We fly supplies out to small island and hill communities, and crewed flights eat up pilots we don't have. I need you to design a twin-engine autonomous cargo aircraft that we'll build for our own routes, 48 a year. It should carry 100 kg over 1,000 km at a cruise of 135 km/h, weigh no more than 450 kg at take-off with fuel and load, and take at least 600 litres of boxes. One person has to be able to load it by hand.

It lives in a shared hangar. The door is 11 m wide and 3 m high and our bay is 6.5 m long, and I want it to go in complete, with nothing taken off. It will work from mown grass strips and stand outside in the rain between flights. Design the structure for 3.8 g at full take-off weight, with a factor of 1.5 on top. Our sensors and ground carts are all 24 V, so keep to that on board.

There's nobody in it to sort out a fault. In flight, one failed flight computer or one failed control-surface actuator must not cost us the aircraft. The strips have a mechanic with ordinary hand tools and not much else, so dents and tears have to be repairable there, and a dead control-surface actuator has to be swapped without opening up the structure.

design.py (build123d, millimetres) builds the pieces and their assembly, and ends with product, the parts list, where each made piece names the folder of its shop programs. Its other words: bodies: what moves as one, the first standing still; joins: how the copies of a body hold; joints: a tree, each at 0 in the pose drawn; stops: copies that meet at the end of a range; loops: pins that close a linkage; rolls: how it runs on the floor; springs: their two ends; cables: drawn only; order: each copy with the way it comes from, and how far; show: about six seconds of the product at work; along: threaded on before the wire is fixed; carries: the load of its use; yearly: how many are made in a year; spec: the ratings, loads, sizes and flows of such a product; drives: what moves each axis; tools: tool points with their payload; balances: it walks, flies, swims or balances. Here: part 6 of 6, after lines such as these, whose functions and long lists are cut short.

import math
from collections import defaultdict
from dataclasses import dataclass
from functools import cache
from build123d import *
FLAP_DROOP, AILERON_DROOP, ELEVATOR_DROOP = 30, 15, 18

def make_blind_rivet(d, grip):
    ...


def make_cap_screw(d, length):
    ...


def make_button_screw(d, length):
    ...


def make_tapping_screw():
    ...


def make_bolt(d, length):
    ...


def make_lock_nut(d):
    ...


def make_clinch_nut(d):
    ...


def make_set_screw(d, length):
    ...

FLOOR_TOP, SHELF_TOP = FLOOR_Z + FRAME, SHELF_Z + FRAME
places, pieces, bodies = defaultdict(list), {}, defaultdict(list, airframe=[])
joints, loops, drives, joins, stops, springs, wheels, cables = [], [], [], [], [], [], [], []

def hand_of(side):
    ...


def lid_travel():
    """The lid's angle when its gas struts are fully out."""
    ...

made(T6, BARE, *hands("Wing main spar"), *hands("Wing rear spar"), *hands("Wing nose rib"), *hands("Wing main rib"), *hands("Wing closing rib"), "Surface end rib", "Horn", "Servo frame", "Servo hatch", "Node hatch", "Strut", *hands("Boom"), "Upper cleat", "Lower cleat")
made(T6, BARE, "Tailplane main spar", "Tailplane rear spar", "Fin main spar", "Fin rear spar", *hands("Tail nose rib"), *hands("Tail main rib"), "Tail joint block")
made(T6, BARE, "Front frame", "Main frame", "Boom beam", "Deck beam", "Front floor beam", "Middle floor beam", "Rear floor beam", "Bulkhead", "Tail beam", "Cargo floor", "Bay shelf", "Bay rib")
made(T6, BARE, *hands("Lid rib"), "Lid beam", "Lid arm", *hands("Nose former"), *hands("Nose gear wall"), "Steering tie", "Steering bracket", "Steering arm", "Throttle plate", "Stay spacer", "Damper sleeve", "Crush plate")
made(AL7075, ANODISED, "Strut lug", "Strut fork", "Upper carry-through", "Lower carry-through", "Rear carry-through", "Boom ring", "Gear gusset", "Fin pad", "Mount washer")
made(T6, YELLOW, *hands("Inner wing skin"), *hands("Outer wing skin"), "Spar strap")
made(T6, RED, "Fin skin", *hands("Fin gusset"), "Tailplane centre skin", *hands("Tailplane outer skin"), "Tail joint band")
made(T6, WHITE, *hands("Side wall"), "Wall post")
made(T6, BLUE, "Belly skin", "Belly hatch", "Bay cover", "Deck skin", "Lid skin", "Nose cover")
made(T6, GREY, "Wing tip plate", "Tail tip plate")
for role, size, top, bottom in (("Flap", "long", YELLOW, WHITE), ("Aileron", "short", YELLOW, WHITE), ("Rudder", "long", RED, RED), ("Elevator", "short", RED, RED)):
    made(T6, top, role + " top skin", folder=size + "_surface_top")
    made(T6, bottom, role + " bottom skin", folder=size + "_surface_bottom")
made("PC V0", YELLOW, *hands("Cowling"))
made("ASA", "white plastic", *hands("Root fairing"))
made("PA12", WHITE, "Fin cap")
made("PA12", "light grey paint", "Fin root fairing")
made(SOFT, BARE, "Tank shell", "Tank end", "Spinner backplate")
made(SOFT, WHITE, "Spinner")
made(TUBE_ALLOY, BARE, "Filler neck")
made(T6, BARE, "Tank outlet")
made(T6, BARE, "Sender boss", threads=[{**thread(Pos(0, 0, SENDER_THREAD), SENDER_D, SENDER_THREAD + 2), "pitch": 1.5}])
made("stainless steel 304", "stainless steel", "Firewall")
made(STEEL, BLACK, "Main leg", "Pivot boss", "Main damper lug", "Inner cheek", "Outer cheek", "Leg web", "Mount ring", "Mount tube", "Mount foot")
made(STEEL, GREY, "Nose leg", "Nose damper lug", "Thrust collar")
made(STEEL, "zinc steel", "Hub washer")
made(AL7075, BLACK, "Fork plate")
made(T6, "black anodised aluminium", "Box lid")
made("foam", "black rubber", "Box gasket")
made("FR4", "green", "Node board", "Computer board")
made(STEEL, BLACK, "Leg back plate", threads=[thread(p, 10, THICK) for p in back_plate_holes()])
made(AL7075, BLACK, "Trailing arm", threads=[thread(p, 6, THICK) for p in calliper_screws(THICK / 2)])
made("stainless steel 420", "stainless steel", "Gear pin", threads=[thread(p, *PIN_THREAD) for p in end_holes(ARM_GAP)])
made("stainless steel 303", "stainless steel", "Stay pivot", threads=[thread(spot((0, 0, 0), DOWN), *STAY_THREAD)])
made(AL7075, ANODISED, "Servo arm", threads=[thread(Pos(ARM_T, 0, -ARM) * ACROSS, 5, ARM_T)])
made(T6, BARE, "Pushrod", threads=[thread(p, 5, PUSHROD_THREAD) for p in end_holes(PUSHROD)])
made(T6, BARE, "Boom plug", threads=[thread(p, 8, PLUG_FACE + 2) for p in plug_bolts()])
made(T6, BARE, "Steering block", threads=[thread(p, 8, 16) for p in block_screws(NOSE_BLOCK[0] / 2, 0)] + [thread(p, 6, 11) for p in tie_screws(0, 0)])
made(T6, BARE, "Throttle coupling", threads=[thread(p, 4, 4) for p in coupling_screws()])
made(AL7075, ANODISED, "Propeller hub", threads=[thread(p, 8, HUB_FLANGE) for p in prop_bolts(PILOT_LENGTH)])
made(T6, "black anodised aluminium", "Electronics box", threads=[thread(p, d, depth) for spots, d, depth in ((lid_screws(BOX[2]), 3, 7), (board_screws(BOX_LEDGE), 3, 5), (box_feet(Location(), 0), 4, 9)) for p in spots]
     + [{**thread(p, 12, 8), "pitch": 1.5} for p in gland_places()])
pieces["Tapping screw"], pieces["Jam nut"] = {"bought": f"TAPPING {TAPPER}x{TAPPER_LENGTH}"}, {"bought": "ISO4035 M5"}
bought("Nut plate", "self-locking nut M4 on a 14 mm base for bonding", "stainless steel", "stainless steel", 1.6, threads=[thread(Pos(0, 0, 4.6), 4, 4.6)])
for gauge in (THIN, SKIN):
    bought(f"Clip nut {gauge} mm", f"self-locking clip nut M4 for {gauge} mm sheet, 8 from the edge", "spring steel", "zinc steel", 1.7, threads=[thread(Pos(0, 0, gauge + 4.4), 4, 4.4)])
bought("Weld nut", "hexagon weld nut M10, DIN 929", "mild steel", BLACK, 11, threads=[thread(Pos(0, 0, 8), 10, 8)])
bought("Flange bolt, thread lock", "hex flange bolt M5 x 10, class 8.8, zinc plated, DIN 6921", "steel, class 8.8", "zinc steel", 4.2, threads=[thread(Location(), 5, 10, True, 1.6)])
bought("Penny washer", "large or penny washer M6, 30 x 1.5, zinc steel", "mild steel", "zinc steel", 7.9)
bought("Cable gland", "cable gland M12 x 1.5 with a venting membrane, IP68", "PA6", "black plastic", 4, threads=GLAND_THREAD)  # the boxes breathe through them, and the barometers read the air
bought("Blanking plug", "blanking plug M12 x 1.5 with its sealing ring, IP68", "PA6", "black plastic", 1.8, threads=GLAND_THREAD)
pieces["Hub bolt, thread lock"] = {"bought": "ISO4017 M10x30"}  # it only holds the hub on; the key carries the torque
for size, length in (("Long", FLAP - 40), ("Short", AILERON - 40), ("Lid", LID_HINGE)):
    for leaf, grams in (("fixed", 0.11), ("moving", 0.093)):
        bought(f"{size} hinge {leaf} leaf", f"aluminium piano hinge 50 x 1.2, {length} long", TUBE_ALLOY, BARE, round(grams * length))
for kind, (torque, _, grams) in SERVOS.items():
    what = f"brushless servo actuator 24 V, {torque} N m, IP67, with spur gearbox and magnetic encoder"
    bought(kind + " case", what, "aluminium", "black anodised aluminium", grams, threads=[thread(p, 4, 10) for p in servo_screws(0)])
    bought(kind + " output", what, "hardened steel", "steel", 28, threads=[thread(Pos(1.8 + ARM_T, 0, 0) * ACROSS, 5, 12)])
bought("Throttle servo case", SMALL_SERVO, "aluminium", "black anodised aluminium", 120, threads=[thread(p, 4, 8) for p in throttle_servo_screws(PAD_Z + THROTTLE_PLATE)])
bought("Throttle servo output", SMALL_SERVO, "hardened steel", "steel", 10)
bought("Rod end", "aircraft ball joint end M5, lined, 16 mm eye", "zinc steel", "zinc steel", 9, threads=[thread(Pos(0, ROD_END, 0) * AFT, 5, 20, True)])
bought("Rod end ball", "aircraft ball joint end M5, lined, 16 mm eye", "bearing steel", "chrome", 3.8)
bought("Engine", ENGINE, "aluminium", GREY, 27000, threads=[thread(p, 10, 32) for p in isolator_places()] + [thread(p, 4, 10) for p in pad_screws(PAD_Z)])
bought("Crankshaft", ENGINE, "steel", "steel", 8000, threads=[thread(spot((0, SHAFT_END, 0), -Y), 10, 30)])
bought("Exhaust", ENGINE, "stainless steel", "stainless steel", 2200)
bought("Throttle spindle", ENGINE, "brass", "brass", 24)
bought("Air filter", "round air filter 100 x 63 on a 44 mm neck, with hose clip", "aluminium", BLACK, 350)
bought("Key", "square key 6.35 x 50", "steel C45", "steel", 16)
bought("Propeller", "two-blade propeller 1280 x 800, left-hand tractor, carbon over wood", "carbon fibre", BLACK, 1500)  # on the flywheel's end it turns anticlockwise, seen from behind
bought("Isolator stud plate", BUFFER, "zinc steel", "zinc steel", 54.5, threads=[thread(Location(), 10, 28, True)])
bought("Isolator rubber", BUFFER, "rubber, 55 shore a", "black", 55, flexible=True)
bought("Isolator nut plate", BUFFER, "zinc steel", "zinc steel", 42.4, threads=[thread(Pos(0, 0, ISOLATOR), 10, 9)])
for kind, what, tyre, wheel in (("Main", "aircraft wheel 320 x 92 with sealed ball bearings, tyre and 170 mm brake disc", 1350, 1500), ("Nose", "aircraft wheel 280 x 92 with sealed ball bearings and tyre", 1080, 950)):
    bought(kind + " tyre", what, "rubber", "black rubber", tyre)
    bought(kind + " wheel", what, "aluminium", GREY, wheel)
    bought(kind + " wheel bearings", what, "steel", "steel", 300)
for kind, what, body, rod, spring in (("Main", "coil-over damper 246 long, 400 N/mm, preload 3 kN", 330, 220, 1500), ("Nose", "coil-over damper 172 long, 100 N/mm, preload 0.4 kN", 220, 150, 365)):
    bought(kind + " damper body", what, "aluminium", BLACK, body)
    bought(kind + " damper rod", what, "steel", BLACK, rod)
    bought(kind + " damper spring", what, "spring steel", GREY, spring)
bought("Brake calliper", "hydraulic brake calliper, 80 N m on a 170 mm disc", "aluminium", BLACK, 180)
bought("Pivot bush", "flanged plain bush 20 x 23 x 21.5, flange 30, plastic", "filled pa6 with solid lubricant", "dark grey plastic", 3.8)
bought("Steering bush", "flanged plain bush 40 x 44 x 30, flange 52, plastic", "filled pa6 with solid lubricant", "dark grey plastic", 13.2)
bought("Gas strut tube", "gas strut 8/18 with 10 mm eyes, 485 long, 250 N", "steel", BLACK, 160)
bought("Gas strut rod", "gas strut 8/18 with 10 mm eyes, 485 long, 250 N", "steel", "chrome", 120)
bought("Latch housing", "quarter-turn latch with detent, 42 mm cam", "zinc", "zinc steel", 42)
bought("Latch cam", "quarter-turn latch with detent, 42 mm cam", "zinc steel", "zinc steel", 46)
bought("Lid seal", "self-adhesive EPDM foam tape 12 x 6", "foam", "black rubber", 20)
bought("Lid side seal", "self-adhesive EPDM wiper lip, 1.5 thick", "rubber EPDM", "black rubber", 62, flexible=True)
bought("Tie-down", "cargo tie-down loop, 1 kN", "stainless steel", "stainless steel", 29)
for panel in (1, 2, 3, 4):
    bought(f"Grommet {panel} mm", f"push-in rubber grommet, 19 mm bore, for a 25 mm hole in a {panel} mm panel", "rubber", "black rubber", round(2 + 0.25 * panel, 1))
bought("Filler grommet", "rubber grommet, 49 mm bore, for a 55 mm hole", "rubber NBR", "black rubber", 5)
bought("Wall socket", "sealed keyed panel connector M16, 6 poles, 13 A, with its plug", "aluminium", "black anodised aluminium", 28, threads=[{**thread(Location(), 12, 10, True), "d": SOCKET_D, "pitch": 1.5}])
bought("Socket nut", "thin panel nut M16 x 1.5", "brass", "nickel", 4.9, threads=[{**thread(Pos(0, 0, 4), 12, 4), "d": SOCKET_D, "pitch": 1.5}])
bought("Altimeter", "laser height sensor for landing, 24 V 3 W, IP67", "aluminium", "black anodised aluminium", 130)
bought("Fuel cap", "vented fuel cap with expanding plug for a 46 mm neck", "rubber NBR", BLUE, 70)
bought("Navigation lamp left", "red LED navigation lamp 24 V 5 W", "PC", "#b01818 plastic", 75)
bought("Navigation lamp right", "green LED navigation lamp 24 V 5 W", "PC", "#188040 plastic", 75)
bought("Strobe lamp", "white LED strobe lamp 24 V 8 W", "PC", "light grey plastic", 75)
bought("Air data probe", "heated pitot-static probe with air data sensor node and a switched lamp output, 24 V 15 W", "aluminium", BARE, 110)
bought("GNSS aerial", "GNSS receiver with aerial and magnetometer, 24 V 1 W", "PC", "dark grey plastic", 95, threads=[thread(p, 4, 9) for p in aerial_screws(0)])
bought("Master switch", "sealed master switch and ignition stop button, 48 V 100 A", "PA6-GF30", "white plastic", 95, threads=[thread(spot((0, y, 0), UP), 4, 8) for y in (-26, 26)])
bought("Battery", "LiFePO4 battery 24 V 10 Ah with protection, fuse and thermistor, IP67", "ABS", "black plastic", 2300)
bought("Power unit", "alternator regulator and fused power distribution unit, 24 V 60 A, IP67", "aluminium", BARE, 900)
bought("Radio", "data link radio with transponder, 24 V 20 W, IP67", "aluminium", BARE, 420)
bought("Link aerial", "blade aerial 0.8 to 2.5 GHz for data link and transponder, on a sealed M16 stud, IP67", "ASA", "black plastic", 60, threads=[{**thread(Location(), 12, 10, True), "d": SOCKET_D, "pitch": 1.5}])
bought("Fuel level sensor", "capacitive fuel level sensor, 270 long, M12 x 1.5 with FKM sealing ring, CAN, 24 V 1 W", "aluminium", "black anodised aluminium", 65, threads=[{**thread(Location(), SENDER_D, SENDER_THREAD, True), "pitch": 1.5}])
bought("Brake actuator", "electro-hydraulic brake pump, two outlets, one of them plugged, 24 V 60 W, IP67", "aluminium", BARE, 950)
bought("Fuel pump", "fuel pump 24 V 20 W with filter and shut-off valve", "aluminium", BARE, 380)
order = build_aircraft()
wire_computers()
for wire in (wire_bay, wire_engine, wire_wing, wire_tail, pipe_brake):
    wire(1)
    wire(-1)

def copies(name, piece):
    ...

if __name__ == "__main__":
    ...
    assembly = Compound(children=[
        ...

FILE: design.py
        *copies("Bolt M8x20", make_bolt(8, 20)),  # Bolt M8x20
        *copies("Bolt M8x20, thread lock", make_bolt(8, 20)),  # Bolt M8x20, thread lock
        *copies("Bolt M8x45", make_bolt(8, 45)),  # Bolt M8x45
        *copies("Bolt M8x90, thread lock", make_bolt(8, 90)),  # Bolt M8x90, thread lock
        *copies("Bolt M10x12, thread lock", make_bolt(10, 12)),  # Bolt M10x12, thread lock
        *copies("Bolt M10x20, thread lock", make_bolt(10, 20)),  # Bolt M10x20, thread lock
        *copies("Bolt M10x25", make_bolt(10, 25)),  # Bolt M10x25
        *copies("Bolt M10x25, thread lock", make_bolt(10, 25)),  # Bolt M10x25, thread lock
        *copies("Bolt M10x40", make_bolt(10, 40)),  # Bolt M10x40
        *copies("Bolt M12x30", make_bolt(12, 30)),  # Bolt M12x30
        *copies("Bolt M12x50", make_bolt(12, 50)),  # Bolt M12x50
        *copies("Button screw M4x6, nylon patch", make_button_screw(4, 6)),  # Button screw M4x6, nylon patch
        *copies("Button screw M4x6, thread lock", make_button_screw(4, 6)),  # Button screw M4x6, thread lock
        *copies("Button screw M4x8", make_button_screw(4, 8)),  # Button screw M4x8
        *copies("Button screw M4x8, nylon patch", make_button_screw(4, 8)),  # Button screw M4x8, nylon patch
        *copies("Button screw M4x8, thread lock", make_button_screw(4, 8)),  # Button screw M4x8, thread lock
        *copies("Button screw M4x10, thread lock", make_button_screw(4, 10)),  # Button screw M4x10, thread lock
        *copies("Button screw M5x12", make_button_screw(5, 12)),  # Button screw M5x12
        *copies("Button screw M6x12, thread lock", make_button_screw(6, 12)),  # Button screw M6x12, thread lock
        *copies("Button screw M6x16, thread lock", make_button_screw(6, 16)),  # Button screw M6x16, thread lock
        *copies("Button screw M10x16, thread lock", make_button_screw(10, 16)),  # Button screw M10x16, thread lock
        *copies("Cap screw M3x6, thread lock", make_cap_screw(3, 6)),  # Cap screw M3x6, thread lock
        *copies("Cap screw M3x8, thread lock", make_cap_screw(3, 8)),  # Cap screw M3x8, thread lock
        *copies("Cap screw M4x10, thread lock", make_cap_screw(4, 10)),  # Cap screw M4x10, thread lock
        *copies("Cap screw M5x8, nylon patch", make_cap_screw(5, 8)),  # Cap screw M5x8, nylon patch
        *copies("Cap screw M5x14, thread lock", make_cap_screw(5, 14)),  # Cap screw M5x14, thread lock
        *copies("Cap screw M5x16", make_cap_screw(5, 16)),  # Cap screw M5x16
        *copies("Cap screw M5x30", make_cap_screw(5, 30)),  # Cap screw M5x30
        *copies("Cap screw M6x12, thread lock", make_cap_screw(6, 12)),  # Cap screw M6x12, thread lock
        *copies("Cap screw M6x14, thread lock", make_cap_screw(6, 14)),  # Cap screw M6x14, thread lock
        *copies("Cap screw M6x65", make_cap_screw(6, 65)),  # Cap screw M6x65
        *copies("Clinch nut M4", make_clinch_nut(4)),  # Clinch nut M4
        *copies("Clinch nut M5", make_clinch_nut(5)),  # Clinch nut M5
        *copies("Lock nut M5", make_lock_nut(5)),  # Lock nut M5
        *copies("Lock nut M6", make_lock_nut(6)),  # Lock nut M6
        *copies("Lock nut M8", make_lock_nut(8)),  # Lock nut M8
        *copies("Lock nut M10", make_lock_nut(10)),  # Lock nut M10
        *copies("Lock nut M12", make_lock_nut(12)),  # Lock nut M12
        *copies("Rivet 3.2 grip 0.8", make_blind_rivet(3.2, 0.8)),  # Rivet 3.2 grip 0.8
        *copies("Rivet 3.2 grip 1.0", make_blind_rivet(3.2, 1.0)),  # Rivet 3.2 grip 1.0
        *copies("Rivet 3.2 grip 1.4", make_blind_rivet(3.2, 1.4)),  # Rivet 3.2 grip 1.4
        *copies("Rivet 3.2 grip 1.5", make_blind_rivet(3.2, 1.5)),  # Rivet 3.2 grip 1.5
        *copies("Rivet 3.2 grip 1.7", make_blind_rivet(3.2, 1.7)),  # Rivet 3.2 grip 1.7
        *copies("Rivet 3.2 grip 2.0", make_blind_rivet(3.2, 2.0)),  # Rivet 3.2 grip 2.0
        *copies("Rivet 3.2 grip 2.1", make_blind_rivet(3.2, 2.1)),  # Rivet 3.2 grip 2.1
        *copies("Rivet 3.2 grip 2.2", make_blind_rivet(3.2, 2.2)),  # Rivet 3.2 grip 2.2
        *copies("Rivet 3.2 grip 2.4", make_blind_rivet(3.2, 2.4)),  # Rivet 3.2 grip 2.4
        *copies("Rivet 3.2 grip 2.5", make_blind_rivet(3.2, 2.5)),  # Rivet 3.2 grip 2.5
        *copies("Rivet 3.2 grip 2.7", make_blind_rivet(3.2, 2.7)),  # Rivet 3.2 grip 2.7
        *copies("Rivet 3.2 grip 3.0", make_blind_rivet(3.2, 3.0)),  # Rivet 3.2 grip 3.0
        *copies("Rivet 3.2 grip 3.2", make_blind_rivet(3.2, 3.2)),  # Rivet 3.2 grip 3.2
        *copies("Rivet 3.2 grip 3.3", make_blind_rivet(3.2, 3.3)),  # Rivet 3.2 grip 3.3
        *copies("Rivet 3.2 grip 3.4", make_blind_rivet(3.2, 3.4)),  # Rivet 3.2 grip 3.4
        *copies("Rivet 3.2 grip 3.5", make_blind_rivet(3.2, 3.5)),  # Rivet 3.2 grip 3.5
        *copies("Rivet 3.2 grip 3.7", make_blind_rivet(3.2, 3.7)),  # Rivet 3.2 grip 3.7
        *copies("Rivet 3.2 grip 4.0", make_blind_rivet(3.2, 4.0)),  # Rivet 3.2 grip 4.0
        *copies("Rivet 3.2 grip 5.0", make_blind_rivet(3.2, 5.0)),  # Rivet 3.2 grip 5.0
        *copies("Rivet 4.8 grip 2.8", make_blind_rivet(4.8, 2.8)),  # Rivet 4.8 grip 2.8
        *copies("Rivet 4.8 grip 4.0", make_blind_rivet(4.8, 4.0)),  # Rivet 4.8 grip 4.0
        *copies("Rivet 4.8 grip 4.6", make_blind_rivet(4.8, 4.6)),  # Rivet 4.8 grip 4.6
        *copies("Rivet 4.8 grip 5.0", make_blind_rivet(4.8, 5.0)),  # Rivet 4.8 grip 5.0
        *copies("Rivet 4.8 grip 5.8", make_blind_rivet(4.8, 5.8)),  # Rivet 4.8 grip 5.8
        *copies("Rivet 4.8 grip 7.0", make_blind_rivet(4.8, 7.0)),  # Rivet 4.8 grip 7.0
        *copies("Rivet 4.8 grip 7.5", make_blind_rivet(4.8, 7.5)),  # Rivet 4.8 grip 7.5
        *copies("Rivet 4.8 grip 11.0", make_blind_rivet(4.8, 11.0)),  # Rivet 4.8 grip 11.0
        *copies("Rivet 4.8 grip 12.0", make_blind_rivet(4.8, 12.0)),  # Rivet 4.8 grip 12.0
        *copies("Set screw M4x5, thread lock", make_set_screw(4, 5)),  # Set screw M4x5, thread lock
        *copies("Tapping screw", make_tapping_screw()),  # Tapping screw
    ])

def set_all(kind, angle, droop=0, sides=(1, -1)):
    return {joint["name"]: angle - droop for joint in joints if joint["name"].endswith(kind) and joint["name"].startswith(tuple(map(hand_of, sides)))}


def controls(flap, roll, pitch, yaw):
    return {**set_all("flap", flap, FLAP_DROOP), **set_all("aileron", roll, AILERON_DROOP, [1]), **set_all("aileron", -roll, AILERON_DROOP, [-1]),
            **set_all("elevator", pitch, ELEVATOR_DROOP), **set_all("rudder", yaw), "steering": yaw}


product = {
    "name": "Twin-engine autonomous cargo aircraft",
    "yearly": 48,
    "pieces": {name: pieces[name] for name in places},
    "bodies": dict(bodies),
    "joins": joins,
    "joints": joints,
    "loops": loops,
    "stops": stops,
    "springs": springs,
    "drives": drives,
    "rolls": {"along": [0, -1, 0], "wheels": wheels},
    "balances": True,
    "tools": [{"on": "Cargo floor-1", "at": [0, 490, FLOOR_TOP], "payload_kg": 100}],
    "carries": [{"on": ["Cargo floor-1"], "newtons": 1000}],
    # Rails: each engine's 20 A alternator and its 24 V 10 Ah battery feed one fused 24 V bus, 60 A at most, from a power unit.
    # Each power unit feeds, by cables with four cores of AWG 18 (two a pole, each on a contact of its own at the boards) and two CAN pairs, 13 A each:
    #   its wing's bus: inner node (two flap servos), outer node (two aileron servos), air data probe and from it the navigation lamp
    #   the tail's ring: fin node (rudder servo, strobe), tailplane node (two elevator servos), and across to the other side
    #   its throttle node (throttle servo, fuel pump with its valve), radio (a coaxial lead to its blade aerial) and GNSS receiver
    #   one end of the bay's bus: three flight computers (altimeter on the first, at 24 V behind its 0.5 A fuse; serial links between them, with no supply core), bay nodes (one for the two brake pumps, one for the steering servo)
    # and by cables of their own its engine (alternator, starter, ignition, crank speed encoder) and its tank's level sensor.
    # A node gives each of its two outputs 24 V at 5 A, fused and measured, with a pulse input and a position return; 5 V and 3.3 V are made on each board.
    # Stop: each master switch opens its power unit's contactor and grounds its engine's ignition; the fuel valve shuts without power.
    "cables": cables,
    "order": order,
    "spec": {"size": [10000, None, None], "grams": 281000, "volts": 24},
    "show": [
        {"move": set_all("latch", 90), "seconds": 0.3},
        {"move": {"lid": lid_travel()}, "seconds": 0.9},
        {"move": {"lid": 0}, "seconds": 0.9},
        {"move": set_all("latch", 0), "seconds": 0.3},
        {"move": {**controls(0, 20, 20, 25), **set_all("propeller", 720), **set_all("throttle", 20)}, "seconds": 1.2},
        {"move": {**controls(35, -20, -20, -25), **set_all("propeller", 2160)}, "seconds": 1.2, "steady": True},
        {"move": {**controls(15, 0, 0, 0), **set_all("propeller", 3600), **set_all("throttle", 75)}, "seconds": 0.8, "steady": True},
        {"move": {"roll": 2500, **set_all("propeller", 7200), **set_all("elevator", -12, ELEVATOR_DROOP)}, "seconds": 1.6, "steady": True},
    ],
}
